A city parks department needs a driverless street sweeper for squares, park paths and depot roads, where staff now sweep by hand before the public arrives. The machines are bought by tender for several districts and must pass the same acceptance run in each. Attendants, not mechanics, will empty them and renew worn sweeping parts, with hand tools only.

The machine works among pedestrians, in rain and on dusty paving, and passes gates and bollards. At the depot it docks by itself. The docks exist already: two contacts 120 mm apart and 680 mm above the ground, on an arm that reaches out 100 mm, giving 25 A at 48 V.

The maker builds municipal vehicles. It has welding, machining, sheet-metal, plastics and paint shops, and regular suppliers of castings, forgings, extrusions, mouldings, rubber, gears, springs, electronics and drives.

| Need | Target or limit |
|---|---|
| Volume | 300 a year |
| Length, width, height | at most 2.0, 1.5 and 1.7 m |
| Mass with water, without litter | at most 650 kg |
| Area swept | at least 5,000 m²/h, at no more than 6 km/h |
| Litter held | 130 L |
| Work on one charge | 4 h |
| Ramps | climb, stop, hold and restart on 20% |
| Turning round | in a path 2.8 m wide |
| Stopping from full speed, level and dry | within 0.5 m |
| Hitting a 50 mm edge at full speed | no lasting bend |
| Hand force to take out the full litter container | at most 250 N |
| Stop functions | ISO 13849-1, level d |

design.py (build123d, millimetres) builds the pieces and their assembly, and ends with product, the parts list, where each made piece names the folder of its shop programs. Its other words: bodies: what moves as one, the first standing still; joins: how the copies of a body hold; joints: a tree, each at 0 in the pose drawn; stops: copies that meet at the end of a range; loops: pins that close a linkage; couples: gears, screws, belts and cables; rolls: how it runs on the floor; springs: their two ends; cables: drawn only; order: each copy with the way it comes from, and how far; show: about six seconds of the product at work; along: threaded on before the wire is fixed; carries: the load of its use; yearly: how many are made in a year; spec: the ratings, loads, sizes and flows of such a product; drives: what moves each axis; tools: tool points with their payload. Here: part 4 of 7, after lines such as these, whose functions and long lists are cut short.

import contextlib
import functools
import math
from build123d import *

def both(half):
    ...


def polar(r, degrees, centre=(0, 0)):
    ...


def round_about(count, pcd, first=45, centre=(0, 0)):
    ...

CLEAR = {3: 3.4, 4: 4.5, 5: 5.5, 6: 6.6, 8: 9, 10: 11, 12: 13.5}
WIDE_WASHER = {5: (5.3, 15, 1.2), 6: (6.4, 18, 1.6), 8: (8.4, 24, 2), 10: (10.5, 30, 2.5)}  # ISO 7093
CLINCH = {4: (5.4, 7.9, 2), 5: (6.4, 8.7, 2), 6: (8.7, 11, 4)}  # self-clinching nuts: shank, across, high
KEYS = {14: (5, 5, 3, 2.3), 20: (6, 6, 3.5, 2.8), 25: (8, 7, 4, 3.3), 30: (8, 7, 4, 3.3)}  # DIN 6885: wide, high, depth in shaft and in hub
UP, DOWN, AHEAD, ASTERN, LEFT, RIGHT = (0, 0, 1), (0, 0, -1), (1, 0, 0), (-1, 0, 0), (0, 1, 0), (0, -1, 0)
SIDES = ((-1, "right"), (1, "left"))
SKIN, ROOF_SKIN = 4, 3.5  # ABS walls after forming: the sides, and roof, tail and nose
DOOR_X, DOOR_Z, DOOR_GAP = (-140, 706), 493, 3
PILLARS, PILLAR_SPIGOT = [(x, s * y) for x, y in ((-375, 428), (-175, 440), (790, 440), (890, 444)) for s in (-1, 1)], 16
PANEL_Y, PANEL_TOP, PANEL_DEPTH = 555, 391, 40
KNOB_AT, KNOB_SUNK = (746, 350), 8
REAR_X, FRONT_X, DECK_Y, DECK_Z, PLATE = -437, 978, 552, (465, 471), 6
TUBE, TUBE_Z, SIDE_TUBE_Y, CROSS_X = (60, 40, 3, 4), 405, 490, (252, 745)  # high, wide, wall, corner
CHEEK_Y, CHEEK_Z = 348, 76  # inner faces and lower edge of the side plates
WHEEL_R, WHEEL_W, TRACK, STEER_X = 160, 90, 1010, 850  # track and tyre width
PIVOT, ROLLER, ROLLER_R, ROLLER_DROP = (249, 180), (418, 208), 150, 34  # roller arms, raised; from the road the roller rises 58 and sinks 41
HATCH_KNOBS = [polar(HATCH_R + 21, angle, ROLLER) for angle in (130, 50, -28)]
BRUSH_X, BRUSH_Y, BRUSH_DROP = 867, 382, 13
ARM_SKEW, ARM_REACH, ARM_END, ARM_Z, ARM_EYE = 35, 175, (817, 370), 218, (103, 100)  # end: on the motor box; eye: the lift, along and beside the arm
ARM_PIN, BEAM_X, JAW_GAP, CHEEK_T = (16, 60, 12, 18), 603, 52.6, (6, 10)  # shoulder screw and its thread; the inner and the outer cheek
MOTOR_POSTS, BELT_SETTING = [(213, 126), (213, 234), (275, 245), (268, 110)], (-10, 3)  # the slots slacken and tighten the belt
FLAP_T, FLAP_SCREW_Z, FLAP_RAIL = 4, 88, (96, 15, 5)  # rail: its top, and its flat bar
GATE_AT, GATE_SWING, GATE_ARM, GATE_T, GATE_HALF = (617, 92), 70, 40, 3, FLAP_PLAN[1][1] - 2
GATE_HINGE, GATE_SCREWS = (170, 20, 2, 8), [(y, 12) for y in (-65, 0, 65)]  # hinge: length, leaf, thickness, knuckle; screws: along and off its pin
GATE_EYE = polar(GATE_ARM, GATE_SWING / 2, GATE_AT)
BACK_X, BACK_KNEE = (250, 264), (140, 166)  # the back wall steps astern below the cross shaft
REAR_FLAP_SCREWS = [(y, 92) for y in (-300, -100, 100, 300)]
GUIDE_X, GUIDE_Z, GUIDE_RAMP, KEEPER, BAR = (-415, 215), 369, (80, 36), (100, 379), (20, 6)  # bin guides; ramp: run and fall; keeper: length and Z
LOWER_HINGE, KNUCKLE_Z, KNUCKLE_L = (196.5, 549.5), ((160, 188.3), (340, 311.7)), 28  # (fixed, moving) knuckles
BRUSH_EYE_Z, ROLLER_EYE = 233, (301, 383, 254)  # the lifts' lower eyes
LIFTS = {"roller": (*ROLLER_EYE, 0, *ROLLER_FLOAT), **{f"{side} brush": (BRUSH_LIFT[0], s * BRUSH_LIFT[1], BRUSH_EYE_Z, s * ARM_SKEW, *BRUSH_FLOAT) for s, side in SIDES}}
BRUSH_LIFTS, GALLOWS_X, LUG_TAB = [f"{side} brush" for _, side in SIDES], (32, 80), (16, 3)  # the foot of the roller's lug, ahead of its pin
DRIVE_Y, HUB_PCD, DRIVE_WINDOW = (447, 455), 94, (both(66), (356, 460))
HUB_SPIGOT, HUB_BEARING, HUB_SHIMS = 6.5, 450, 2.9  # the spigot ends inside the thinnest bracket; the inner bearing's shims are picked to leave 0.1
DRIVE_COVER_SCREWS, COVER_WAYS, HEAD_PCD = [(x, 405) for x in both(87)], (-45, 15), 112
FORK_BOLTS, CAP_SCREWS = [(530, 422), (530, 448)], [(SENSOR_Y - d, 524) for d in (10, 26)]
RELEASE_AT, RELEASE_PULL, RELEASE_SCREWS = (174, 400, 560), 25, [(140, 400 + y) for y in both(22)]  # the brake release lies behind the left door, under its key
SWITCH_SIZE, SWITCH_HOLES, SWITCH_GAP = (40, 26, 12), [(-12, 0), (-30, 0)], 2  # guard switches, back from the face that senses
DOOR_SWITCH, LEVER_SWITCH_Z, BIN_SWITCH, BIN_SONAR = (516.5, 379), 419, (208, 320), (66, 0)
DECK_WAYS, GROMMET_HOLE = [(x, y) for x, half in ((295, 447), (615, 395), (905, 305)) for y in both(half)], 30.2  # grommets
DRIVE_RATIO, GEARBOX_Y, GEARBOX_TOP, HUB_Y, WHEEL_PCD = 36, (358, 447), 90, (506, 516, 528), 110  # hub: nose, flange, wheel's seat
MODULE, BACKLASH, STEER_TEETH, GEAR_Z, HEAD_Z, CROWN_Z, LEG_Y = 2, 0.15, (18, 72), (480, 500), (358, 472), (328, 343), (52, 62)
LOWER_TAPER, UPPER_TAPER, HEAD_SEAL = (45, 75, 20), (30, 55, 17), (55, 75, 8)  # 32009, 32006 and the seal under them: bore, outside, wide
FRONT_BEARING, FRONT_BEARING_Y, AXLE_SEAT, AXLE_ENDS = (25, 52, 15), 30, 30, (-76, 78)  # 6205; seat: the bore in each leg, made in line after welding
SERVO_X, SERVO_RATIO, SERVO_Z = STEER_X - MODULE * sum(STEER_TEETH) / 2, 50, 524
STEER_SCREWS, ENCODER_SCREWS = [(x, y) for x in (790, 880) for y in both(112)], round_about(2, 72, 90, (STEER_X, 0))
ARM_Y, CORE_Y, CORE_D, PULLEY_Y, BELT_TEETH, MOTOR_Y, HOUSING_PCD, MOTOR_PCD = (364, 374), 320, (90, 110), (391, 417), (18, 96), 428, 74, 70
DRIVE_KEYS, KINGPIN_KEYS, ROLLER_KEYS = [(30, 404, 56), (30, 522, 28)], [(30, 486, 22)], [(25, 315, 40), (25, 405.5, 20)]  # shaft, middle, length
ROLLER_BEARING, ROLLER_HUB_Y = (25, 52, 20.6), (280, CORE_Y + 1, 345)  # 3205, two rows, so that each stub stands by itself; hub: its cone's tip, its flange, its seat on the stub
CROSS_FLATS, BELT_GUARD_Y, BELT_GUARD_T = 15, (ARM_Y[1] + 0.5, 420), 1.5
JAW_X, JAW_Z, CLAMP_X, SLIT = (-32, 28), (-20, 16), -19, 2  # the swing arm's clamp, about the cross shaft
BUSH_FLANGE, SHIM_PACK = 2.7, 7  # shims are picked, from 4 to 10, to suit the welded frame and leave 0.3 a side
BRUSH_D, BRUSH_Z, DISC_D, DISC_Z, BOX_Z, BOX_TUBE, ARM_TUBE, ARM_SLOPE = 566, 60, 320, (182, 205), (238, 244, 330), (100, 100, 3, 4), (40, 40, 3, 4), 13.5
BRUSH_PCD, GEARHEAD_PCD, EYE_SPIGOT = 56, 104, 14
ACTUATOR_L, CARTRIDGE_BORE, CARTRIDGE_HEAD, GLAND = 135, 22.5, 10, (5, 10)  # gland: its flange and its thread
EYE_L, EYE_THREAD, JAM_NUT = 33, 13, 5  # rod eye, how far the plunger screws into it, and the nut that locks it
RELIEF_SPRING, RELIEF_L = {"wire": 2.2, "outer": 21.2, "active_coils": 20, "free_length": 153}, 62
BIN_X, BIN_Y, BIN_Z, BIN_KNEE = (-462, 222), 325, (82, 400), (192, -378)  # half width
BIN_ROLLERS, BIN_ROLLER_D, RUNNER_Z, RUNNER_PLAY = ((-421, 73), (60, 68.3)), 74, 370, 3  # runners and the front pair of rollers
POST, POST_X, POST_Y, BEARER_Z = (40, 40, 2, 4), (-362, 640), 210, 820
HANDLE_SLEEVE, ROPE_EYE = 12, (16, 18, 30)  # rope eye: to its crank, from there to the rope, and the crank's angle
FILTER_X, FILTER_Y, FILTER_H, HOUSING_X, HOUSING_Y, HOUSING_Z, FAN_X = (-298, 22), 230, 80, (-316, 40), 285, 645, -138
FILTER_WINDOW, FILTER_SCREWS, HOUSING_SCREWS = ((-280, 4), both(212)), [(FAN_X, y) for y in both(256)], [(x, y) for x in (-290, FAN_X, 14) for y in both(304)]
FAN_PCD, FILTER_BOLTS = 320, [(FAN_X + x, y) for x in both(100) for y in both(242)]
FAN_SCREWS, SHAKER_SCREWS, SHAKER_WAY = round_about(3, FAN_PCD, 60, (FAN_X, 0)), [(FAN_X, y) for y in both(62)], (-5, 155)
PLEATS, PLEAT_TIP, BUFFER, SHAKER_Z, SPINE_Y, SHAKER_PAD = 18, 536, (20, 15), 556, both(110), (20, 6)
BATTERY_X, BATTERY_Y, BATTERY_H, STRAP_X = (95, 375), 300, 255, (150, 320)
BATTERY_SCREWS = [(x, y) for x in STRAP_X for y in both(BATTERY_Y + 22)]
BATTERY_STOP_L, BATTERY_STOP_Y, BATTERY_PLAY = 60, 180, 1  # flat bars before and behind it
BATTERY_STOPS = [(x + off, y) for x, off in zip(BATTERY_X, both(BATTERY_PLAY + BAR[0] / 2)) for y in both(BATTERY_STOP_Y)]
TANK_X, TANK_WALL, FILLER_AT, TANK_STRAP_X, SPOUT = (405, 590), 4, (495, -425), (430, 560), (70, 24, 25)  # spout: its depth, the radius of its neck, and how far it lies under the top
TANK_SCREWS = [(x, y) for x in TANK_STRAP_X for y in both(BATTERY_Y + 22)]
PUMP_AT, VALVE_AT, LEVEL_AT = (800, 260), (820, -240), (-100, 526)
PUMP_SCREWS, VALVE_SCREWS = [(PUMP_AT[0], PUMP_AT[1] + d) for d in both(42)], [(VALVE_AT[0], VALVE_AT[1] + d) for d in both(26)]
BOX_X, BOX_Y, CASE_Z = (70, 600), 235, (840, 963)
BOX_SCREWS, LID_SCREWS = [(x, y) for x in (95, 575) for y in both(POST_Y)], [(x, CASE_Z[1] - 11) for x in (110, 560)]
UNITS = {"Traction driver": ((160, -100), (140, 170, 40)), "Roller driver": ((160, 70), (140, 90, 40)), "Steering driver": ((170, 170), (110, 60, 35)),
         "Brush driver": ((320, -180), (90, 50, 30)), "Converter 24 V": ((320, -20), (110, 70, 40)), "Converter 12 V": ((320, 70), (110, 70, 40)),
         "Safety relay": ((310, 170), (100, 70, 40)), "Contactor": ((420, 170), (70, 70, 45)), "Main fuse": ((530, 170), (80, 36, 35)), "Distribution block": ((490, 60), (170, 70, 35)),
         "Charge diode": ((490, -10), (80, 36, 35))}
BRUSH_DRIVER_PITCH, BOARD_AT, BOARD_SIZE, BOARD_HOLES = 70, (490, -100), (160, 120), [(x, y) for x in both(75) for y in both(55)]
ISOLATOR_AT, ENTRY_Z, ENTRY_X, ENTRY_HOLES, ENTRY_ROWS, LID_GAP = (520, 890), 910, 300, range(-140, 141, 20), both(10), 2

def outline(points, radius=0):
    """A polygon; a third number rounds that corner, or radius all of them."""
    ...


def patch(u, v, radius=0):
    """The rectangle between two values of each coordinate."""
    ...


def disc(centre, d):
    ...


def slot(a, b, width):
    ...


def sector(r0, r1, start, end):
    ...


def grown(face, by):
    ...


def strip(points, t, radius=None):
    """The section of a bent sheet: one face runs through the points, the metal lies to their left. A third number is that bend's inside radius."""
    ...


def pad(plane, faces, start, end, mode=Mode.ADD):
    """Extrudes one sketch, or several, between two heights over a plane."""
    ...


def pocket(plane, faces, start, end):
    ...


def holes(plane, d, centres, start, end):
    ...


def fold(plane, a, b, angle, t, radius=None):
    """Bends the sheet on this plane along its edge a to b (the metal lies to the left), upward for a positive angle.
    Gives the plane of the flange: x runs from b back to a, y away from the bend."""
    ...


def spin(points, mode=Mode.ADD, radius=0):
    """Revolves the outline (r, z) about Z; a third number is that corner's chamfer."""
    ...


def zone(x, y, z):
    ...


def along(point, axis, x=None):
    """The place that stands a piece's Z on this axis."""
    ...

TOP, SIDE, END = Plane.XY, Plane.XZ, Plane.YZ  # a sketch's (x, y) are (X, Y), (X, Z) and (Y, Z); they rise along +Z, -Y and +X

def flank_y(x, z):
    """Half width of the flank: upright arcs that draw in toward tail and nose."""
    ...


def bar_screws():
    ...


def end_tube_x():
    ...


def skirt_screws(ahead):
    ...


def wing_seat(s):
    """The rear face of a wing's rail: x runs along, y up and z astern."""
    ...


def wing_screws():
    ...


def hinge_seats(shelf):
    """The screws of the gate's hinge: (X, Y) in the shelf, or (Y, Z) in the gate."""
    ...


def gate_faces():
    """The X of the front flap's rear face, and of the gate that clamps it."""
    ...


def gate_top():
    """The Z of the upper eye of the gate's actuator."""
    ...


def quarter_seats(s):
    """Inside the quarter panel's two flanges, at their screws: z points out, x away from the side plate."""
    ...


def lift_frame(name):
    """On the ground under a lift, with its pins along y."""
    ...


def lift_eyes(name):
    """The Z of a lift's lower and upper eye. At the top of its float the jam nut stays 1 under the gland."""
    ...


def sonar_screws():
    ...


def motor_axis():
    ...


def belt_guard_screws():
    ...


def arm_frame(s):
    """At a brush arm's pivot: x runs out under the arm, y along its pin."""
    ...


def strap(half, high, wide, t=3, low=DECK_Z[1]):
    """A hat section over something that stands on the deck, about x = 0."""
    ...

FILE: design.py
def make_filter_housing():
    (rear, front), y, t = (HOUSING_X[0] + 2, HOUSING_X[1] - 2), HOUSING_Y - 2, 2
    top, drop = TOP.offset(HOUSING_Z - t), HOUSING_Z - DECK_Z[1] - 2 * t
    with BuildPart() as housing:
        pad(top, outline([(rear + 3, -y), (front - 3, -y), (front - 3, 3 - y), (front, 3 - y), (front, y - 3), (front - 3, y - 3), (front - 3, y), (rear + 3, y), (rear + 3, y - 3), (rear, y - 3), (rear, 3 - y), (rear + 3, 3 - y)]), 0, t)
        for a, b in (((front, 3 - y), (front, y - 3)), ((rear, y - 3), (rear, 3 - y))):
            pad(fold(top, a, b, -90, t), outline([(0, 0), (2 * y - 6, 0), (2 * y - 6, 3), (2 * y - 1.7, 3), (2 * y - 1.7, drop), (-4.3, drop), (-4.3, 3), (0, 3)]), 0, t)
        for a, b in (((rear + 3, -y), (front - 3, -y)), ((front - 3, y), (rear + 3, y))):
            long, wall = front - rear - 6, fold(top, a, b, -90, t)
            pad(wall, outline([(0, 0), (long, 0), (long, 3), (long + 6.5, 3), (long + 6.5, drop - 2 * t), (-6.5, drop - 2 * t), (-6.5, 3), (0, 3)]), 0, t)
            pad(fold(wall, (long + 6.5, drop - 2 * t), (-6.5, drop - 2 * t), 90, t), patch((0, long + 13), (0, 26)), 0, t)
        holes(TOP, 150, [(FAN_X, 0)], 600, 700)
        holes(TOP, CLINCH[6][0], FAN_SCREWS, 600, 700)
        holes(TOP, GROMMET_HOLE, [SHAKER_WAY], 600, 700)
        holes(TOP, CLEAR[6], HOUSING_SCREWS, 400, 480)
    return housing.part


def make_blower():
    """A scroll with its inlet below, its guarded outlet astern and its motor on top."""
    def scroll(wall, mouth):
        turn = [polar(104 + 44 * k / 8 - wall, 150 + 37.5 * k) for k in range(9)]
        return Face(Wire([Edge.make_spline(turn), *Wire.make_polygon([turn[-1], (mouth, turn[-1][1]), (mouth, turn[0][1] + 1.5 * wall), turn[0]], close=False).edges()]))

    with BuildPart() as blower:
        pad(TOP, scroll(0, -165), 22, 100)
        pocket(TOP, scroll(3, -170), 25, 97)
        pad(END, [patch((54, 147), (z, z + 1.5)) for z in range(33, 90, 9)], -165, -162)
        pad(TOP, [Rot(0, 0, 60 + 120 * k) * slot((70, 0), (FAN_PCD / 2, 0), 24) for k in range(3)], 0, 4)
        spin([(0, 0), (84, 0), (84, 25), (0, 25)])
        spin([(0, 99), (52, 99), (52, 165, 5), (0, 165)])
        spin([(0, 0), (72, 0), (72, 26), (0, 26)], Mode.SUBTRACT)
        spin([(0, 90), (7.2, 90), (7.2, 110), (26, 110), (26, 150), (0, 150)], Mode.SUBTRACT)
        holes(TOP, CLEAR[6], round_about(3, FAN_PCD, 60), 0, 4)
    return blower.part


def make_impeller():
    with BuildPart() as impeller:
        spin([(0, 90), (95, 90), (95, 93), (7, 93), (7, 110.2), (25.5, 110.2), (25.5, 149.8), (0, 149.8)])
        spin([(70, 28), (95, 28), (95, 30), (70, 30)])
        pad(TOP, [Rot(0, 0, 30 * k) * Pos(38, 38) * sector(40, 42, -62, 12) for k in range(12)], 29, 91)
    return impeller.part


def make_battery():
    low, high = DECK_Z[1], DECK_Z[1] + BATTERY_H
    with BuildPart() as battery:
        pad(TOP, patch(BATTERY_X, both(BATTERY_Y), 8), low, high)
        pocket(TOP, [patch((195, 275), (s * (BATTERY_Y - 18), s * (BATTERY_Y + 1))) for s in (-1, 1)], high - 80, high - 45)
        pad(TOP, patch((STRAP_X[0] + 20.1, STRAP_X[1] - 20.1), both(BATTERY_Y - 40), 8), high, high + 4)
        pad(TOP, [disc((x, 280), 20) for x in (200, 230, 260)], high, high + 16)
    return battery.part


def make_battery_stop():
    """Welded on the deck. The stops hold the battery fore and aft; its straps hold it down and sideways."""
    with BuildPart() as bar:
        pad(END, patch(both(BAR[0] / 2), (0, BAR[1])), *both(BATTERY_STOP_L / 2))
    return bar.part


def make_strap():
    with BuildPart() as hat:
        add(strap(BATTERY_Y + 3, BATTERY_H, 40))
        holes(TOP, CLEAR[6], [(0, y) for y in both(BATTERY_Y + 22)], 400, 480)
    return hat.part


def tank_body(wall):
    """Its spout brings the filler out to the right door, away from the electrics. A dome stands between the two straps, and keeps the tank from sliding."""
    low, high, side = DECK_Z[1] + wall, DECK_Z[1] + BATTERY_H - wall, BATTERY_Y + 2.9 - wall
    (x, y), deep, neck, top, half = FILLER_AT, SPOUT[0] - 2 * wall, SPOUT[1] - wall, high - SPOUT[2], (TANK_STRAP_X[1] - TANK_STRAP_X[0]) / 2 - 26 - wall
    with BuildPart() as spout:
        pad(END, outline([(40 - BATTERY_Y, top), (y - half, top), (y - half, top - deep), (40 - BATTERY_Y, top - deep - 30)]), x - half, x + half)
        fillet(spout.edges(), 9 - wall)
    with BuildPart() as body:
        add(zone((TANK_X[0] + wall, TANK_X[1] - wall), both(side), (low, high)))
        fillet(body.edges(), 18 - wall)
        add(spout.part)
        revolve(Plane((x, y, 0), x_dir=AHEAD, z_dir=RIGHT) * outline([(0, top - 5), (neck, top - 5), (neck, high + 24, 5.5 - wall), (0, high + 24)]), Axis((x, y, 0), UP))
        roots = [body.faces().sort_by_distance(p)[0].inner_wires()[0] for p in ((x, -side, low + 50), (x, y + 50, top))]
        fillet([edge for root in roots for edge in root.edges()], 4 + wall)
        dome = (TANK_STRAP_X[1] - TANK_STRAP_X[0]) / 2 - 23 - wall
        revolve(Plane((x, 0, 0), x_dir=AHEAD, z_dir=RIGHT) * outline([(0, high - 5), (dome + 9, high - 5), (dome + 9, high), (dome, high, 3 + wall), (dome, high + 16, 8 - wall), (0, high + 16)]), Axis((x, 0, 0), UP))
    return body.part


def make_water_tank():
    with BuildPart() as tank:
        add(tank_body(0))
        add(tank_body(TANK_WALL), mode=Mode.SUBTRACT)
        holes(TOP, 36, [FILLER_AT], 740, 760)
        holes(END, 16, [(120, DECK_Z[1] + 34), LEVEL_AT], TANK_X[1] - 10, TANK_X[1] + 1)
    return tank.part


def make_filler_cap():
    with BuildPart() as cap:
        spin([(1, 0), (14, 0), (14, -12), (16.5, -12), (19, -6), (18, -TANK_WALL), (18, 0), (27, 0), (27, 10, 2), (1, 10)])
    return cap.part


def make_tank_outlet():
    with BuildPart() as outlet:
        spin([(3, -45), (7, -45, 1), (7, -12), (9.5, -6), (8.4, -TANK_WALL), (8.4, 0), (13, 0), (13, 6), (5, 6), (5, 24, 1), (3, 24)])
    return outlet.part


def make_level_switch():
    with BuildPart() as switch:
        spin([(0, -62), (7, -62, 2), (7, -22), (4, -22), (4, -12), (7, -12), (9.5, -6), (8.4, -TANK_WALL), (8.4, 0), (13, 0), (13, 6), (5, 6), (5, 16, 1), (0, 16)])
    return switch.part


def make_pump():
    """It runs steadily: of its 0.5 L/min the nozzles take 0.2, and the valve in its head passes the rest back to its inlet."""
    with BuildPart() as pump:
        pad(TOP, patch(both(22), both(52), 5), 0, 5)
        pad(END, disc((0, 30), 54), -60, 25)
        pad(END, patch(both(29), (3, 59), 8), 25, 55)
        pad(END, disc((0, 31), 22), 55, 70)
        pad(SIDE, disc((40, 40), 10), -46, 46)
        holes(TOP, CLEAR[6], [(0, y) for y in both(42)], 0, 5)
    return pump.part


def make_water_valve():
    with BuildPart() as valve:
        pad(TOP, patch(both(12), both(34), 4), 0, 4)
        pad(TOP, patch(both(16), both(16), 3), 4, 56)
        pad(END, [disc((0, z), 10) for z in (19, 39)], 0, 32)
        pad(END, disc((0, 39), 10), -32, 0)
        holes(TOP, CLEAR[6], [(0, y) for y in both(26)], 0, 4)
    return valve.part


def make_nozzle():
    """Its x points up the cowl's bevel."""
    with BuildPart() as nozzle:
        spin([(0, -18), (3.5, -18), (3.5, -11), (5, -11, 0.6), (5, 0), (9, 0), (9, 14, 2), (0, 14)])
        add(Solid.make_cone(7, 3.5, 40, Plane((0, 0, 10), z_dir=(0.5, 0, 0.87))))
    return nozzle.part


# ---------------------------------------------------------------- door ropes
def rope_end():
    """Where the rope leaves its eye, and which way."""
    crank, ferrule, angle = ROPE_EYE
    way = Vector(math.cos(math.radians(angle)), 0, math.sin(math.radians(angle)))
    return Vector(crank, 0, 1.4) + way * ferrule, way


def rope_eye(d):
    (bore, _, thick), (end, way) = WIDE_WASHER[d], rope_end()
    with BuildPart() as eye:
        pad(TOP, disc((0, 0), 18), 0, thick)
        pad(TOP, patch((0, ROPE_EYE[0] + 2), both(4)), 0.4, thick)
        add(Solid.make_cylinder(3, ROPE_EYE[1] - 3, Plane(end, z_dir=-way)))
        add(Solid.make_cone(3, 0.9, 3, Plane(end - way * (ROPE_EYE[1] - 3), z_dir=-way)))
        holes(TOP, bore, [(0, 0)], 0, thick)
    return eye.part


def rope_eyes(s):
    """For each of a door's two ropes, the places of its eyes: under the bearer, and behind the door's bar."""
    anchors = [along((x, y, BEARER_Z - POST[0] / 2), DOWN, (0, s, 0)) for x, y in BOX_SCREWS if y * s > 0]
    return list(zip(anchors, [along((x, s * (flank_y(x, z) - SKIN - 0.05), z), (0, -s, 0), DOWN) for x, z in bar_screws()]))


# ---------------------------------------------------------------- control box
def unit_places(name):
    (x, y), _ = UNITS[name]
    return [(x, y + k * BRUSH_DRIVER_PITCH) for k in range(2 if name == "Brush driver" else 1)]


def unit_screws(name):
    return [(x + d, y) for x, y in unit_places(name) for d in both(UNITS[name][1][0] / 2 + 6)]


def unit_plugs(name):
    length, width, _ = UNITS[name][1]
    reach = (length // 2 - 8) // 10 * 10
    rows = [*(both(width // 3 // 10 * 10) if width > 55 else ()), *([0] if width <= 55 or name == "Safety relay" else ())]
    return [(x, y) for y in rows for x in range(-reach, reach + 1, 20)]


def board_screws():
    return [(BOARD_AT[0] + x, BOARD_AT[1] + y) for x, y in BOARD_HOLES]


def make_unit(name):
    """A cased unit on two feet, with one to three rows of plugs on top."""
    length, width, height = UNITS[name][1]
    with BuildPart() as unit:
        pad(TOP, patch(both(length / 2 + 12), both(min(width / 2, 20)), 3), 0, 3)
        pad(TOP, patch(both(length / 2), both(width / 2), 3), 0, height - 8)
        pad(TOP, [patch((x - 7, x + 7), (y - 7, y + 7), 2) for x, y in unit_plugs(name)], height - 8, height)
        holes(TOP, CLEAR[4], [(x, 0) for x in both(length / 2 + 6)], 0, 3)
    return unit.part


def entries():
    """The outer faces of the box at its three cable entries."""
    return [Plane((ENTRY_X, s * BOX_Y, ENTRY_Z), x_dir=AHEAD, z_dir=(0, s, 0)) for s in (-1, 1)] + [Plane((BOX_X[1], 0, ENTRY_Z), x_dir=LEFT, z_dir=AHEAD)]


def make_control_box():
    (rear, front), y, (low, high) = (BOX_X[0] + 6, BOX_X[1] - 6), BOX_Y - 6, CASE_Z
    floor, corners = TOP.offset(low), [(rear + 3, -y), (front - 3, -y), (front, 3 - y), (front, y - 3), (front - 3, y), (rear + 3, y), (rear, y - 3), (rear, 3 - y)]
    with BuildPart() as box:
        pad(floor, patch((rear + 3, front - 3), both(y)), 0, 3)
        pad(floor, patch((rear, front), both(y - 3)), 0, 3)
        for a, b in zip(corners[::2], corners[1::2]):
            long = math.dist(a, b)
            pad(fold(floor, a, b, 90, 3), outline([(0, 0), (long, 0), (long, 4), (long + 5.7, 4), (long + 5.7, high - low - 6), (-5.7, high - low - 6), (-5.7, 4), (0, 4)]), 0, 3)
        for plane in entries():
            pocket(plane, patch((ENTRY_HOLES[0] - 9, ENTRY_HOLES[-1] + 9), both(ENTRY_ROWS[1] + 9), 4), -4, 1)
        holes(SIDE, 22.3, [ISOLATOR_AT], BOX_Y - 4, BOX_Y + 1)
        holes(SIDE, CLINCH[5][0], LID_SCREWS, -300, 300)
        holes(TOP, CLEAR[8], BOX_SCREWS, low, low + 3)
        holes(TOP, CLINCH[4][0], [p for name in UNITS for p in unit_screws(name)], low, low + 3)
        holes(TOP, 4.2, board_screws(), low, low + 3)
    return box.part


def make_box_lid():
    """Its four flanges shed water past the gasket."""
    low, high, (rear, front), y, t = CASE_Z[1] - 22, CASE_Z[1] + LID_GAP, (BOX_X[0] + 1, BOX_X[1] - 1), BOX_Y - 4, 1.5
    with BuildPart() as lid:
        pad(END, strip([(-BOX_Y, low), (-BOX_Y, high), (BOX_Y, high), (BOX_Y, low)], t), rear, front)
        for a, b in (((front, -y), (front, y)), ((rear, y), (rear, -y))):
            pad(fold(TOP.offset(high), a, b, -90, t), patch((0, 2 * y), (0, 14)), 0, t)
        holes(SIDE, CLEAR[5], LID_SCREWS, -300, 300)
    return lid.part


def make_lid_gasket():
    """Squeezed from 3 to 2."""
    rim, high = grown(patch(BOX_X, both(BOX_Y)), -1), CASE_Z[1] + LID_GAP
    with BuildPart() as gasket:
        pad(TOP, rim, high - 3, high)
        pocket(TOP, grown(rim, -10), high - 3, high)
    return gasket.part


def make_cable_entry():
    with BuildPart() as entry:
        pad(TOP, patch((ENTRY_HOLES[0] - 22, ENTRY_HOLES[-1] + 22), both(ENTRY_ROWS[1] + 19), 4), 0, 4)
        holes(TOP, 14, [(x, z) for x in ENTRY_HOLES for z in ENTRY_ROWS], 0, 4)
    return entry.part


def make_isolator():
    """Goes in from behind; z = 0 is the wall's inner face."""
    with BuildPart() as switch:
        pad(TOP, patch(both(24), both(24), 4), -40, 0)
        spin([(0, 0), (11, 0), (11, 16), (6, 16), (6, 22), (0, 22)])
        pad(TOP, patch(both(10), both(4), 3), 22, 44)
    return switch.part


def make_controller_board():
    with BuildPart() as board:
        pad(TOP, patch(both(BOARD_SIZE[0] / 2), both(BOARD_SIZE[1] / 2)), 0, 1.6)
        holes(TOP, 3.2, BOARD_HOLES, 0, 1.6)
    return board.part


# ---------------------------------------------------------------- assembly: places, joins and order
PLACES, BODIES, JOINS, STEPS = {}, {"chassis": []}, [], [[]]
JOINTS, STOPS, LOOPS, COUPLES, SPRINGS, DRIVES = [], [], [], [], [], []
HERE = Location()


def copy_of(name, place, body):
    PLACES.setdefault(name, []).append(place)
    BODIES.setdefault(body, []).append(copy := f"{name}-{len(PLACES[name])}")
    return copy


def step(copies, way, travel):
    """way: where they come from, a list of moves outward, or a word for what is laid in place."""
    how = {"in_place": way} if isinstance(way, str) else {"path": [list(v) for v in way]} if isinstance(way, list) else {"from": list(Vector(way).normalized()), "travel": travel}
    STEPS[-1].append({"put": copies, **how})


def join(a, others, how):
    JOINS.extend([a, b, how] for b in ([others] if isinstance(others, str) else others))


def put(name, place=HERE, way=UP, travel=100, body="chassis", **joins):
    """One step: a copy, or a list of them, and what each is welded, glued, pressed or clamped to."""
    copies = [copy_of(name, p, body) for p in (place if isinstance(place, list) else [place])]
    step(copies, way, travel)
    for how, others in joins.items():
        for copy in copies:
            join(copy, others, how)
    return copies if isinstance(place, list) else copies[0]


def put_unit(parts, place, way, travel=100):
    """The parts of one bought unit, each with its body."""
    copies = [copy_of(name, place * own[0] if own else place, body) for name, body, *own in parts]
    step(copies, way, travel)
    return copies


@contextlib.contextmanager
def aside(name, way, travel=300, along_with=()):
    """What is built on the bench, and then goes in as one. Without a way it waits, and goes in along with another."""
    STEPS.append([])
    yield
    steps = STEPS.pop()
    STEPS[-1].append({"group": name, "steps": steps})
    if way:
        step([f"@{group}" for group in (name, *along_with)], way, travel)


def out_along(axis, far, then):
    """Straight out, and then by further moves where something stands in the way."""
    return [Vector(axis) * far, *then] if then else axis


def through_door(s, x, z):
    """The moves that take something from inside the shell, at this X and Z, out by the door on side s."""
    return [(sum(DOOR_X) / 2 - x, 0, 0), (0, 0, 975 - z), (0, s * 700, 0)]


def screws(kind, d, length, plane, centres, height, body="chassis", flip=False, then=()):
    """Screws whose heads bear at that height over the plane, on its upper side or, flipped, its lower."""
    axis = plane.z_dir * (-1 if flip else 1)
    return put(f"{kind} screw M{d}x{length}", [along(plane.from_local_coords((*c, height)), axis, plane.x_dir) for c in centres], out_along(axis, length + 3, then), length + 3, body)


def side_screws(kind, d, length, s, centres, y, body="chassis", inside=False, then=()):
    """Screws across the machine on side s, with their heads at half width y."""
    return screws(kind, d, length, SIDE, centres, -s * y, body, (s > 0) != inside, then)


def end_screw(d, length, point, axis, body, then=()):
    """A screw on a wide washer. Where it ends a shaft or a pin it is set with thread locker; keys carry the torque."""
    put(f"Wide washer M{d}", along(point, axis), out_along(axis, 10, then), 10, body)
    put(f"Button screw M{d}x{length}", along(Vector(point) + Vector(axis) * WIDE_WASHER[d][2], axis), out_along(axis, length + 3, then), length + 3, body)


def motor_end_screw(point, axis, body):
    """On a washer that spans a bore of 14; set with thread locker."""
    put("End washer", along(point, axis), axis, 10, body)
    put("Button screw M5x12", along(Vector(point) + Vector(axis) * 2, axis), axis, 15, body)


def put_key(key, shaft, body, then=()):
    d, middle, length = key
    return put(f"Key {KEYS[d][0]}x{length}", shaft * Pos(0, 0, middle), out_along(Plane(shaft).x_dir, KEYS[d][2] + 1, then), 10, body)


def beside(s, y, thickness):
    """Places a flat piece on side s, with its inner face at half width y."""
    return Pos(0, -y if s < 0 else y + thickness, 0)


def outward(s, at, y=0, x=AHEAD):
    return along((at[0], s * y, at[1]), (0, s, 0), x)


def on_side(s, plane):
    """A plane of the right side, on side s."""
    flip = lambda v: Vector(v.X, -s * v.Y, v.Z)
    return Plane(flip(plane.origin), x_dir=flip(plane.x_dir), z_dir=flip(plane.z_dir))


def turned_round(s):
    return Rot(0, 0, 180 if s > 0 else 0)


def joint(name, on, moves, at, axis, kind="hinge", **more):
    JOINTS.append({"name": name, "type": kind, "on": on, "moves": moves, "at": list(at), "axis": list(axis), **more})


def stop(name, at, a, b):
    STOPS.append({"joint": name, "at": at, "between": [a, b]})


def drive(name, by, rated, peak, speed, brake=False, **more):
    DRIVES.append({"joint": name, "by": list(by), "rated": rated, "peak": peak, "speed": speed, "brake": brake, **more})


def nth(name, s):
    return f"{name}-{1 if s < 0 else 2}"


def weld_chassis():
    tube_z, cheeks = TUBE_Z + TUBE[0] / 2, [f"{side.title()} side plate-1" for _, side in SIDES]
    for s, side in SIDES:
        out, back = (0, s, 0), (0, -s, 0)
        with aside(f"{side} side plate", out):
            plate = put(f"{side.title()} side plate", beside(s, CHEEK_Y, PLATE))
            put("Bin guide", Pos(0, s * (CHEEK_Y - BAR[0] / 2), 0), back, weld=plate)
            put("Bin keeper", Pos(0, s * (CHEEK_Y - BAR[0] / 2), KEEPER[1]), back, weld=plate)
            put("Wheel bracket", Pos(0, 0, WHEEL_R) * turned_round(-s), out, weld=plate)
            put("Panel lug", [plane.location for plane in quarter_seats(s)], out, weld=plate)
            with aside(f"{side} wheel house", out):
                house = put("Wheel house", turned_round(s))
                put("Panel strip", beside(s, PANEL_Y - 2 - PLATE, PLATE), ASTERN, weld=house)
                put("Fixed knuckle", [Pos(LOWER_HINGE[0], s * LOWER_HINGE[1], z) for z, _ in KNUCKLE_Z], AHEAD, weld=house)
            join(house, plate, "weld")
        if s < 0:
            wall = put("Bulkhead", way=LEFT, travel=800)
            back_wall = put("Chamber back", way=LEFT, travel=800, weld=wall)
            with aside("hood", LEFT, 800):
                hood = put("Hood")
                shelf = put("Flap shelf", way=DOWN, weld=hood)
                put("Flap rail", [wing_seat(k).location for k, _ in SIDES], DOWN, weld=shelf)
            join(hood, wall, "weld")
            with aside("brush beam", AHEAD):
                beam = put("Brush beam", along((BEAM_X, 0, ARM_Z), LEFT, UP))
                for k, _ in SIDES:
                    for name, way, t in zip(("Inner cheek", "Outer cheek"), (-k, k), CHEEK_T):
                        put(name, arm_frame(k) * beside(way, JAW_GAP / 2, t), AHEAD, weld=beam)
                lug = put("Flap lug", beside(1, GATE_HALF - PLATE, PLATE), weld=beam)
                put("Stub pin", outward(1, (GATE_EYE[0], gate_top()), GATE_HALF), LEFT, 20, weld=lug)
    for piece in (wall, back_wall, hood, beam):
        join(piece, cheeks, "weld")
    crosses = [put("Cross tube", along((x, 0, tube_z), LEFT, UP), weld=cheeks) for x in CROSS_X]
    sides = [put("Side tube", along(((REAR_X + FRONT_X) / 2, s * SIDE_TUBE_Y, tube_z), AHEAD, UP), (0, s, 0), weld=crosses) for s, _ in SIDES]
    ends = [put("End tube", along((x, 0, tube_z), LEFT, UP), way, weld=sides + cheeks) for x, way in zip(end_tube_x(), (ASTERN, AHEAD))]
    for tube, face, way in zip(ends, (REAR_X, FRONT_X), (ASTERN, AHEAD)):
        put("Sleeve", [along((face, s * y, z), -Vector(way)) for y, z in FORK_BOLTS for s in (-1, 1)], way, 50, weld=tube)
    put("Head plate", way=DOWN, weld=[crosses[1], ends[1]])
    for (s, _), tube in zip(SIDES, sides):
        put("Striker", Pos(KNOB_AT[0], 0, 0) * turned_round(-s), DOWN, weld=tube)
    deck = put("Deck", weld=sides + ends + crosses + cheeks + [nth("Wheel bracket", s) for s, _ in SIDES])
    put("Pillar", [Pos(x, y, DECK_Z[1]) for x, y in PILLARS], weld=deck)
    put("Battery stop", [Pos(x, y, DECK_Z[1]) * Rot(0, 0, 90) for x, y in BATTERY_STOPS], weld=deck)
    for name, (_, y, *_) in LIFTS.items():
        s, eye = 1 if y > 0 else -1, lift_frame(name) * Pos(0, 0, lift_eyes(name)[1])
        with aside(f"{name} lug", UP, 60):
            lug = put("Lift lug" if name in BRUSH_LIFTS else "Roller lug", eye * beside(s, -9 - PLATE, PLATE))
            put("Stub pin", eye * outward(s, (0, 0), -9), Plane(eye).y_dir * s, weld=lug)
        join(lug, deck, "weld")
    put("Deck grommet", [Pos(x, y, DECK_Z[1]) for x, y in DECK_WAYS], travel=20, snap=deck)
    for s, _ in SIDES:
        put("Slide tape", Pos(0, s * (CHEEK_Y - BAR[0] / 2), 0), [(0, 0, 3), (0, -s * 40, 0), (0, 0, -40), (-700, 0, 0)], glue=nth("Bin guide", s))
        put("Side tape", beside(s, CHEEK_Y - RUNNER_PLAY + 0.5, RUNNER_PLAY - 0.5), [(0, -s * 40, 0), (0, 0, -40), (-700, 0, 0)], glue=cheeks[s > 0])
    put("Mouth seal", way=ASTERN, travel=700, glue=wall)
    put("Bin lip", way=DOWN, travel=15, glue=ends[0])


def fit_rear_wheel(s, side):
    wheel, rotor, out, axle = f"{side} wheel", f"{side} rotor", (0, s, 0), outward(s, (0, WHEEL_R), x=UP)
    flange = Pos(0, s * motor_axis(), WHEEL_R + GEARBOX_TOP)
    with aside(f"{side} drive", UP, 450):
        case, sleeve, pinion = put_unit([("Gearbox case", "chassis"), ("Gearbox output", wheel), ("Gearbox input", rotor, axle.inverse() * flange)], axle, UP)
        with aside(f"{side} motor", UP, 50):
            motor, shaft, *_ = put_unit([("Drive motor", "chassis"), ("Drive rotor", rotor), ("Drive brake", "chassis"), ("Drive encoder", "chassis")], flange, UP)
            put_key((14, -22, 18), flange, rotor)
        screws("Cap", 6, 16, Plane(flange), round_about(4, 90), 8)
    with aside(f"{side} hub unit", out, 200):
        shaft_copy = put("Drive shaft", axle, body=wheel)
        bearings = [put_unit([("Wheel bearing inner", wheel), ("Wheel bearing outer", "chassis")], axle * Pos(0, 0, y), (0, s * way, 0), 120) for y, way in ((HUB_BEARING, -1), (HUB_Y[0] - 16, 1))]
        for key in DRIVE_KEYS:
            put_key(key, axle, wheel)
        housing = put("Hub housing", axle, out, 120, press=[outer for _, outer in bearings])
        join(shaft_copy, [inner for inner, _ in bearings], "press")
        put("Lip seal", axle * Pos(0, 0, HUB_Y[0] + 2), out, 60, press=housing)
        put("Hub shims", axle * Pos(0, 0, HUB_BEARING - HUB_SHIMS), (0, -s, 0), 100)
    screws("Cap", 10, 30, Plane(axle), round_about(4, HUB_PCD), DRIVE_Y[1] + 10)
    put("Wheel hub", axle, out, 60, wheel)
    put("Washer M20", axle * Pos(0, 0, 539), out, 30, wheel)
    put("Shaft nut", axle * Pos(0, 0, 542), out, 30, wheel)
    put_unit([("Rear rim", wheel), ("Rear tyre", wheel)], axle * Pos(0, 0, TRACK / 2), out, 120)
    put("Wheel bolt", [axle * Pos(u, v, HUB_Y[2] + 6) for u, v in round_about(6, WHEEL_PCD, 30)], out, 30, wheel)
    middle = DRIVE_COVER_SCREWS[0][1]
    cover = put("Drive cover", Pos(0, s * middle, DECK_Z[1]))
    screws("Button", 6, 10, TOP, [(x, s * y) for x, y in DRIVE_COVER_SCREWS], DECK_Z[1] + 3)
    put("Cover grommet", [Pos(x, s * middle, DECK_Z[1] + 3) for x in COVER_WAYS], travel=20, snap=cover)
    joint(wheel, "chassis", wheel, (0, s * TRACK / 2, WHEEL_R), LEFT)
    joint(rotor, "chassis", rotor, flange.position, UP)
    COUPLES.append({"follows": rotor, "drive": wheel, "ratio": s * DRIVE_RATIO, "between": [pinion, sleeve], "unit": True})
    # 3.18 N m x 36 x 0.9, and 54 A at the peak. 650 kg on a grade of 20% ask 110 N m of each wheel, and 136 to start there; each brake holds 216
    drive(wheel, (motor, shaft), 103, 200, 3000 * 6 / DRIVE_RATIO, True)


def fit_steering():
    king, axle, servo = Pos(STEER_X, 0, 0), outward(1, (STEER_X, WHEEL_R)), Pos(SERVO_X, 0, 0) * Rot(0, 0, 180 / STEER_TEETH[0])
    with aside("steering head", DOWN, 400):
        head = put("Head tube", king)
        for name, z, way in (("Lower taper", HEAD_Z[0] + HEAD_SEAL[2] + 1, UP), ("Taper", HEAD_Z[1], DOWN)):
            cone, cup = put_unit([(f"{name} cone", "fork"), (f"{name} cup", "chassis")], along((STEER_X, 0, z), way), -Vector(way), 40)
            join(cup, head, "press")
        put("Head seal", king * Pos(0, 0, HEAD_Z[0] + 0.5), DOWN, 20, press=head)
    screws("Cap", 10, 25, TOP, round_about(4, HEAD_PCD, 45, (STEER_X, 0)), TUBE_Z - 22, flip=True)
    with aside("fork", DOWN, 300):
        crown = put("Fork crown", king, body="fork")
        put("Kingpin", king, body="fork", weld=crown, press="Lower taper cone-1")
        for s, _ in SIDES:
            put("Fork leg", king * beside(s, LEG_Y[0], LEG_Y[1] - LEG_Y[0]), DOWN, body="fork", weld=crown)
        put("Axle spacer", axle, RIGHT, 20, "fork")
        with aside("front wheel", DOWN, 250):
            rim, _ = put_unit([("Front rim", "front wheel"), ("Front tyre", "front wheel")], axle, UP)
            for s, _ in SIDES:
                _, outer = put_unit([("Bearing inner", "fork"), ("Bearing outer", "front wheel")], outward(s, (STEER_X, WHEEL_R), FRONT_BEARING_Y), (0, s, 0), 40)
                join(outer, rim, "press")
                if s < 0:
                    put("Distance tube", axle, LEFT, 90, "fork")
        put("Front axle", axle, RIGHT, 160, "fork")
        put("Washer M20", axle * Pos(0, 0, LEG_Y[1]), LEFT, 30, "fork")
        put("Shaft nut", axle * Pos(0, 0, LEG_Y[1] + 3), LEFT, 30, "fork")
    put_key(KINGPIN_KEYS[0], king, "fork")
    wheel = put("Steering gear", king, body="fork")
    put("Washer M20", king * Pos(0, 0, GEAR_Z[1]), body="fork")
    put("Shaft nut", king * Pos(0, 0, GEAR_Z[1] + 3), body="fork")  # sets the bearings' preload; its nylon ring locks it
    with aside("steering drive", UP, 120):
        bridge = put("Steering bridge")
        put("Bridge bush", along((STEER_X, 0, SERVO_Z - 4), DOWN), DOWN, 10, press=bridge)
        motor = put_unit([("Steering servo", "chassis"), ("Steering servo shaft", "steering pinion", Rot(0, 0, 180 / STEER_TEETH[0]))], Pos(SERVO_X, 0, SERVO_Z), UP, 60)
        screws("Button", 5, 12, TOP, round_about(4, 52, 45, (SERVO_X, 0)), SERVO_Z - 4, flip=True)
        put_key((14, SERVO_Z - 33.5, 18), servo, "steering pinion")
        pinion = put("Steering pinion", servo, DOWN, 40, "steering pinion")
        motor_end_screw((SERVO_X, 0, GEAR_Z[0]), DOWN, "steering pinion")
    for p in STEER_SCREWS:
        end_screw(6, 12, (*p, DECK_Z[1] + 4), UP, "chassis")
    put_unit([("Steering encoder", "chassis"), ("Encoder collet", "fork")], king * Pos(0, 0, SERVO_Z), UP, 60)
    put("Collet screw", along((STEER_X, -9.99, SERVO_Z + 37), RIGHT), RIGHT, 10, "fork")
    screws("Button", 4, 6, TOP, ENCODER_SCREWS, SERVO_Z + 2)
    joint("steering", "chassis", "fork", (STEER_X, 0, TUBE_Z), UP, range=[-90, 90])
    joint("steering pinion", "chassis", "steering pinion", (SERVO_X, 0, SERVO_Z), UP)
    joint("front wheel", "fork", "front wheel", (STEER_X, 0, WHEEL_R), LEFT)
    COUPLES.append({"follows": "steering pinion", "drive": "steering", "ratio": -STEER_TEETH[1] / STEER_TEETH[0], "between": [pinion, wheel]})
    drive("steering", motor, 100, 130, 3000 * 6 / SERVO_RATIO * STEER_TEETH[0] / STEER_TEETH[1])  # the driver's limit, which puts 206 MPa on the gear's key


def stroke(pivot, eye, top, swing):
    """How far an actuator that hangs plumb over this eye travels to swing its lever down by so many degrees."""
    lever = Vector(eye) - Vector(pivot)
    return round((Vector(pivot) + lever.rotate(Axis.Z, -swing) - Vector(eye[0], top)).length - (top - eye[1]), 1)


def lift_stroke(name, spare=0.1):
    """The actuator's travel that leaves its arm so many degrees above its lowest."""
    low, top = lift_eyes(name)
    pivot, x, drop = ((0, ARM_Z), ARM_EYE[0], BRUSH_DROP) if name in BRUSH_LIFTS else (PIVOT, ROLLER_EYE[0], ROLLER_DROP)
    return stroke(pivot, (x, low), top, drop - spare)


def fit_lift(name):
    """An actuator and a floating plunger in line. It lifts solidly. At work it runs to its outer limit switch, which is set for the arm's deepest drop: the arm then lies on the road
    by its own weight, follows crests, hollows and wear, and can ride up as far as it is ever lifted. A side brush presses with 35 N; a spring carries part of the roller's weight."""
    (x, y, _, _, travel, length), (case, rod, plunger, arm), frame = LIFTS[name], (f"{name} {part}" for part in ("actuator", "rod", "plunger", "arm")), lift_frame(name)
    (low, high), pins, brush = lift_eyes(name), Plane(frame).y_dir, name in BRUSH_LIFTS
    top, out, at = high - ACTUATOR_L, pins * math.copysign(1, y), lambda z: frame * Pos(0, 0, z)
    seat_z = top - length + GLAND[1]
    with aside(f"{name} lift", [out * 26, (0, 0, -320)] if brush else [out * 26, (0, 0, 260)]):
        actuator = put_unit([("Actuator", case), ("Actuator rod", rod)], at(high), UP)
        tube = put("Float tube" if brush else "Spring tube", at(top), DOWN, 20, rod)
        stem = put("Plunger" if brush else "Relief plunger", at(seat_z), DOWN, length, plunger)
        if not brush:
            SPRINGS.append({"copy": put("Relief spring", at(seat_z), DOWN, 150, rod), "from": [rod, [x, y, seat_z]], "to": [plunger, [x, y, seat_z + RELIEF_L]]})
        nut = put("Gland nut", at(seat_z - GLAND[1]), DOWN, 90, rod)
        put("Jam nut", at(low + EYE_L), DOWN, 30, plunger)
        put("Rod eye", at(low), DOWN, 30, plunger)
    for z, body in ((low, arm), (high, "chassis")):
        end_screw(5, 10, Vector(x, y, z) + out * 8.2, out, body)
    joint(case, "chassis", case, (x, y, high), pins)
    joint(f"{name} lift", case, rod, (x, y, top), DOWN, "slide", range=[0, lift_stroke(name)])
    joint(f"{name} float", rod, plunger, (x, y, seat_z), UP, "slide", range=[0, travel], after={f"{name} lift": lift_stroke(name)}, holds_by="load")
    stop(f"{name} float", 0, stem, nut)
    stop(f"{name} float", travel, stem, tube)
    LOOPS.append({"between": [plunger, arm], "at": [x, y, low], "axis": list(pins)})
    drive(f"{name} lift", actuator, 750, 900, 10, True)  # it has no brake: its screw locks itself


def fit_stub(s, name):
    """A stub shaft in its bearing, on the arm of side s."""
    out, seat = (0, s, 0), outward(s, ROLLER, ARM_Y[1])
    with aside(f"{name.lower()} bearing", out, 120):
        housing = put("Bearing housing", seat, body="roller arm")
        inner, outer = put_unit([("Roller bearing inner", "roller"), ("Roller bearing outer", "roller arm")], seat, (0, -s, 0), 30)
        join(outer, housing, "press")
        put(name, outward(s, ROLLER, x=UP), (0, -s, 0), 60, "roller", press=inner)
    screws("Cap", 6, 16, Plane(seat), round_about(3, HOUSING_PCD, 60), 8, "roller arm")


def fit_roller_hub(s, side):
    place, inward = outward(s, ROLLER, x=UP), (0, -s, 0)
    put_key(ROLLER_KEYS[0], place, "roller")
    with aside(f"{side} roller hub", inward, 80):
        hub = put("Roller hub", place, body="roller")
        put("Drive lug", [place * Pos(u, v, ROLLER_HUB_Y[1] - 11) for u, v in round_about(2, sum(CORE_D) / 2, 0)], (0, s, 0), 30, "roller", press=hub)
    end_screw(10, 20, (ROLLER[0], s * ROLLER_HUB_Y[0], ROLLER[1]), inward, "roller")


def fit_skirt(s, ahead):
    rubber, bar = ("Side skirt", "Skirt strip") if ahead else ("Skirt tail", "Skirt tail strip")
    put(rubber, beside(s, CHEEK_Y + PLATE, 4), DOWN)
    put(bar, beside(s, CHEEK_Y + PLATE + 4, 3), DOWN)
    side_screws("Button", 6, 14, s, skirt_screws(ahead), CHEEK_Y + PLATE + 7)


def fit_roller_brush():
    """Goes in as it is changed, without a tool: behind the right lower door four knobs free hatch and idler, and the brush slides out. The swing arm keeps its lift."""
    arm = "roller arm"
    put("Roller brush", outward(1, ROLLER, x=UP), RIGHT, 900, "roller")
    with aside("hatch", None):
        hatch = put("Hatch", beside(-1, CHEEK_Y, PLATE))
        put("Hatch rim", beside(-1, CHEEK_Y + PLATE, 2), RIGHT, weld=hatch)
        fit_skirt(-1, True)
    with aside("idler", RIGHT, 300, ["hatch"]):
        put("Idler arm", beside(-1, ARM_Y[0], ARM_Y[1] - ARM_Y[0]), body=arm)
        fit_stub(-1, "Idler shaft")
        end_screw(10, 20, (ROLLER[0], -ARM_Y[1] - ROLLER_BEARING[2], ROLLER[1]), RIGHT, "roller")
        fit_roller_hub(-1, "right")
    put("Wide washer M8", outward(-1, PIVOT, ARM_Y[1]), RIGHT, 10, arm)
    put("Idler knob", outward(-1, PIVOT, ARM_Y[1] + WIDE_WASHER[8][2]), RIGHT, 25, arm)
    put("Hatch knob", [outward(-1, p, CHEEK_Y + PLATE + 2) for p in HATCH_KNOBS], RIGHT, 15)

def fit_roller():
    shaft, pivot, arm = outward(1, ROLLER, x=UP), outward(1, PIVOT), "roller arm"
    for s, side in SIDES:
        put("Shaft bush", outward(s, PIVOT, CHEEK_Y + PLATE), (0, s, 0), 20, press=f"{side.title()} side plate-1")
    cross = put("Cross shaft", pivot, LEFT, 960, arm)
    for s, _ in SIDES:
        put("Shim pack", outward(s, PIVOT, CHEEK_Y + PLATE + BUSH_FLANGE + 0.15), (0, s, 0), 30, arm)
    with aside("swing arm", LEFT, 260):
        plate = put("Swing arm", beside(1, ARM_Y[0], ARM_Y[1] - ARM_Y[0]), body=arm)
        screws("Cap", 5, 35, TOP, [(PIVOT[0] + CLAMP_X, sum(ARM_Y) / 2)], PIVOT[1] + JAW_Z[1], arm)
        put("Stub pin", outward(1, ROLLER_EYE[::2], ARM_Y[1]), LEFT, 20, arm, weld=plate)
        fit_stub(1, "Roller shaft")
    join(plate, cross, "clamp")
    fit_roller_hub(1, "left")
    put_key(ROLLER_KEYS[1], shaft, "roller", [(0, 40, 0)])
    large = put("Roller pulley", shaft, LEFT, 160, "roller")
    end_screw(10, 20, (ROLLER[0], PULLEY_Y[1], ROLLER[1]), LEFT, "roller")
    belt = put("Belt", way="wound", body=arm)  # a closed belt: it is hung on the large pulley, and the motor is slid back to tighten it
    put("Guard spacer", [outward(1, p, ARM_Y[1]) for p in belt_guard_screws()], LEFT, 220, arm)
    put("Belt guard", way=LEFT, travel=220, body=arm)
    screws("Cap", 5, 55, SIDE, belt_guard_screws(), -BELT_GUARD_Y[1], arm, flip=True)
    put("Motor spacer", [outward(1, p, CHEEK_Y + PLATE) for p in MOTOR_POSTS], LEFT, 220)
    with aside("roller motor", [(-BELT_SETTING[0], 0, 0), (0, 220, 0)]):
        put("Motor plate", beside(1, MOTOR_Y - PLATE, PLATE))
        motor = put_unit([("Roller motor", "chassis"), ("Roller rotor", "roller rotor")], pivot * Pos(0, 0, MOTOR_Y), LEFT, 60)
        side_screws("Button", 6, 16, 1, round_about(4, MOTOR_PCD, 0, PIVOT), MOTOR_Y - PLATE, inside=True)
        put_key((14, MOTOR_Y - 27, 18), pivot, "roller rotor")
        small = put("Motor pulley", pivot, RIGHT, 40, "roller rotor")
        motor_end_screw((PIVOT[0], PULLEY_Y[0] - 1.5, PIVOT[1]), RIGHT, "roller rotor")
    side_screws("Cap", 6, 80, 1, MOTOR_POSTS, MOTOR_Y)
    joint(arm, "chassis", arm, pivot.position, LEFT, range=[0, ROLLER_DROP])
    joint("roller", arm, "roller", shaft.position, RIGHT)
    joint("roller rotor", "chassis", "roller rotor", (PIVOT[0], MOTOR_Y, PIVOT[1]), RIGHT)
    COUPLES.append({"follows": "roller rotor", "drive": "roller", "between": [small, large], "belt": belt})
    drive("roller", motor, 12.9, 26, 3000 * 6 * BELT_TEETH[0] / BELT_TEETH[1])
    fit_lift("roller")


def fit_brush_arm(s, side):
    brush, arm, axis, frame = f"{side} brush", f"{side} brush arm", Pos(BRUSH_X, s * BRUSH_Y, 0), arm_frame(s)
    pin = Plane(frame).y_dir
    with aside(arm, Plane(frame).x_dir, 400):
        tube = put(f"{side.title()} brush arm", frame * Rot(0, -ARM_SLOPE, 0), body=arm)
        boss = put("Arm boss", frame * outward(s, (0, 0)), pin * s, 60, arm, weld=tube)
        put("Through pin", frame * outward(s, (ARM_EYE[0], BRUSH_EYE_Z - ARM_Z), ARM_TUBE[0] / 2), pin * s, 50, arm, weld=tube)
        box = put("Motor box", axis * Pos(0, 0, sum(BOX_Z[1:]) / 2), AHEAD, body=arm, weld=tube)
        put("Motor seat", axis, DOWN, body=arm, weld=box)
        for way in (-1, 1):
            put("Arm bush", frame * outward(way, (0, 0), 24), pin * way, 20, arm, press=boss)
        motor = put_unit([("Brush gearmotor", arm), ("Brush shaft", brush)], axis * Pos(0, 0, BOX_Z[1]), UP, 140)
        screws("Cap", 6, 16, Plane(axis), round_about(4, GEARHEAD_PCD), BOX_Z[0], arm, flip=True)
        put_key((20, BOX_Z[1] - 25, 20), axis, brush)
    put("Arm pin", frame * outward(-s, (0, 0), -JAW_GAP / 2), pin * -s, 85)  # in double shear: a kerb's push of 1.6 kN on the disc puts 6 kN on each cheek
    fit_lift(brush)
    joint(arm, "chassis", arm, frame.position, pin, range=[0, BRUSH_DROP])
    joint(brush, arm, brush, (BRUSH_X, s * BRUSH_Y, BOX_Z[1]), (0, 0, -s))
    drive(brush, motor, 7, 14, 600)


def fit_side_brush(s, side):
    brush, axis = f"{side} brush", Pos(BRUSH_X, s * BRUSH_Y, 0)
    with aside(brush, [(0, 0, -35), (300, s * 300, 0)]):
        put("Side brush", axis, body=brush)
        put("Brush hub", axis, body=brush)
        screws("Cap", 6, 16, Plane(axis), round_about(4, BRUSH_PCD), DISC_Z[1] + 7, brush)
    end_screw(8, 16, (BRUSH_X, s * BRUSH_Y, DISC_Z[1]), DOWN, brush)


def fit_gate():
    """The computer opens it when the cameras see coarse litter ahead; otherwise it is shut."""
    (x, z), y, top, (rear, front), shelf = GATE_EYE, GATE_HALF + 9, gate_top(), gate_faces(), FLAP_RAIL[0]
    with aside("flap", DOWN, 150):
        put_unit([("Gate hinge", "chassis"), ("Gate leaf", "flap")], Pos(GATE_AT[0], 0, GATE_AT[1]), UP)
        put("Front flap", way=AHEAD, body="flap")
        with aside("gate", AHEAD, 100):
            gate = put("Flap gate", body="flap")
            put("Stub pin", outward(1, GATE_EYE, GATE_HALF), LEFT, 20, "flap", weld=gate)
        screws("Button", 5, 20, END, hinge_seats(False), rear - GATE_HINGE[2], "flap", flip=True)
        put("Lock nut M5", [along((front + GATE_T, *p), AHEAD) for p in hinge_seats(False)], AHEAD, 15, "flap")
    screws("Button", 5, 20, TOP, hinge_seats(True), shelf - GATE_HINGE[2], flip=True)
    put("Lock nut M5", [Pos(*p, shelf + 3) for p in hinge_seats(True)], [(0, 0, 20), (110, 0, 0), (0, 0, -140)])
    with aside("flap lift", [(0, 26, 0), (0, 0, -320)]):
        actuator = put_unit([("Flap actuator", "flap actuator"), ("Flap actuator rod", "flap rod")], Pos(x, y, top) * turned_round(1), UP)
        put("Rod eye", Pos(x, y, z), DOWN, 30, "flap rod")
    for at, body in ((z, "flap"), (top, "chassis")):
        end_screw(5, 10, (x, y + 8.2, at), LEFT, body)
    joint("flap", "chassis", "flap", (GATE_AT[0], 0, GATE_AT[1]), LEFT, range=[0, GATE_SWING])
    joint("flap actuator", "chassis", "flap actuator", (x, y, top), LEFT)
    joint("flap lift", "flap actuator", "flap rod", (x, y, top - ACTUATOR_L), DOWN, "slide", range=[0, gate_stroke()])
    LOOPS.append({"between": ["flap rod", "flap"], "at": [x, y, z], "axis": list(LEFT)})
    drive("flap lift", actuator, 150, 200, 50)


def gate_stroke():
    return stroke(GATE_AT, GATE_EYE, gate_top(), GATE_SWING - 0.2)


def fit_skirts():
    for s, _ in SIDES:
        put("Wing flap", wing_seat(s).location, DOWN)
        put("Wing flap strip", wing_seat(s).offset(FLAP_T).location, DOWN)
        screws("Button", 5, 12, wing_seat(s), wing_screws(), FLAP_T + 2)
        fit_skirt(s, False)
    fit_skirt(1, True)
    fit_gate()
    put("Rear flap", way=DOWN)
    put("Rear flap strip", way=DOWN)
    screws("Button", 5, 20, END, REAR_FLAP_SCREWS, BACK_X[0])
    put("Lock nut M5", [along((BACK_X[0] - 10, y, z), ASTERN) for y, z in REAR_FLAP_SCREWS], ASTERN, 15)


def fit_guard_switch(plane):
    put("Guard switch", plane.location, [plane.x_dir * -5, plane.z_dir * 30])
    screws("Button", 4, 20, plane, SWITCH_HOLES, SWITCH_SIZE[2])


def fit_sensors():
    """The bin is sensed by its side when it is home, and a sonar looks down on its load."""
    with aside("bin switch", RIGHT, 80):
        put("Bin switch", outward(-1, BIN_SWITCH, BIN_Y + SWITCH_GAP))
        put("Switch nut", outward(-1, BIN_SWITCH, CHEEK_Y + PLATE), RIGHT, 40)
    put("Switch nut", outward(-1, BIN_SWITCH, CHEEK_Y - 4), LEFT, 30)
    put("Sonar", along((*BIN_SONAR, DECK_Z[1]), DOWN, LEFT), UP, 30)
    screws("Button", 3, 12, TOP, sonar_screws(), DECK_Z[0], flip=True)


def fit_brake_release():
    hole = along(RELEASE_AT, AHEAD, LEFT)
    with aside("brake release", UP):
        put("Release bracket")
        barrel, handle = put_unit([("Release barrel", "chassis"), ("Release handle", "brake release")], hole, AHEAD, 70)
        put("Panel nut", along(hole.position - Vector(AHEAD) * 4, ASTERN), ASTERN, 70)
    screws("Button", 6, 10, TOP, RELEASE_SCREWS, DECK_Z[1] + 4)
    joint("brake release", "chassis", "brake release", RELEASE_AT, AHEAD, "slide", range=[0, RELEASE_PULL], holds_by=[barrel, handle])
    for at in (0, RELEASE_PULL):
        stop("brake release", at, handle, barrel)


def fit_deck_units():
    deck = DECK_Z[1]
    put("Buffer", [Pos(*p, deck) for p in FILTER_SCREWS], travel=10)
    with aside("shaker", UP, 120):
        bar = put("Shaker bar", Pos(FAN_X, 0, 0))
        put("Shaker pad", [Pos(FAN_X, y, SHAKER_Z) for y in SPINE_Y], DOWN, 20, glue=bar)
        shaker = put_unit([("Shaker", "chassis"), ("Shaker weight", "shaker")], Pos(FAN_X, 0, SHAKER_Z + 3), UP)
        screws("Button", 5, 20, TOP, SHAKER_SCREWS, SHAKER_Z + 10)
        put("Lock nut M5", [along((*p, SHAKER_Z), DOWN) for p in SHAKER_SCREWS], DOWN, 15)
    screws("Button", 6, 8, TOP, FILTER_SCREWS, deck + BUFFER[1] + 3)
    with aside("filter housing", UP, 200):
        housing = put("Filter housing")
        put("Clinch nut M6", [along((*p, HOUSING_Z - 2), DOWN) for p in FAN_SCREWS], DOWN, 10, press=housing)
        put("Cover grommet", Pos(*SHAKER_WAY, HOUSING_Z + 0.5), travel=20, snap=housing)
        fan = put_unit([("Blower", "chassis"), ("Impeller", "fan")], Pos(FAN_X, 0, HOUSING_Z), UP)
        for p in FAN_SCREWS:
            put("Button screw M6x12", Pos(*p, HOUSING_Z + 4), UP, 13)
    screws("Button", 6, 10, TOP, HOUSING_SCREWS, deck + 2)
    put("Filter gasket", way=DOWN, travel=15, glue="Deck-1")
    put("Filter", way=[(0, 0, -200), (-700, 0, 0)])
    screws("Button", 6, 14, TOP, FILTER_BOLTS, DECK_Z[0] - 7, flip=True)
    put("Battery", travel=300)
    with aside("tank", UP, 300):
        tank = put("Water tank")
        put("Filler cap", Pos(*FILLER_AT, deck + BATTERY_H + 24), travel=20, snap=tank)
        put("Tank outlet", along((TANK_X[1], 120, deck + 34), AHEAD), AHEAD, 60, snap=tank)
        put("Level switch", along((TANK_X[1], *LEVEL_AT), AHEAD), AHEAD, 80, snap=tank)
    put("Strap", [Pos(x, 0, 0) for x in STRAP_X + TANK_STRAP_X], travel=300)
    screws("Button", 6, 10, TOP, BATTERY_SCREWS + TANK_SCREWS, deck + 3)
    put("Pump", Pos(*PUMP_AT, deck))
    screws("Button", 6, 12, TOP, PUMP_SCREWS, deck + 5)
    put("Water valve", Pos(*VALVE_AT, deck))
    screws("Button", 6, 10, TOP, VALVE_SCREWS, deck + 4)
    joint("fan", "chassis", "fan", (FAN_X, 0, HOUSING_Z + 100), UP)  # the way in which its scroll widens
    joint("shaker", "chassis", "shaker", (FAN_X, 0, SHAKER_Z + 37), LEFT)
    drive("fan", fan, 1.3, 2.6, 15000)
    drive("shaker", shaker, 0.09, 0.2, 18000)
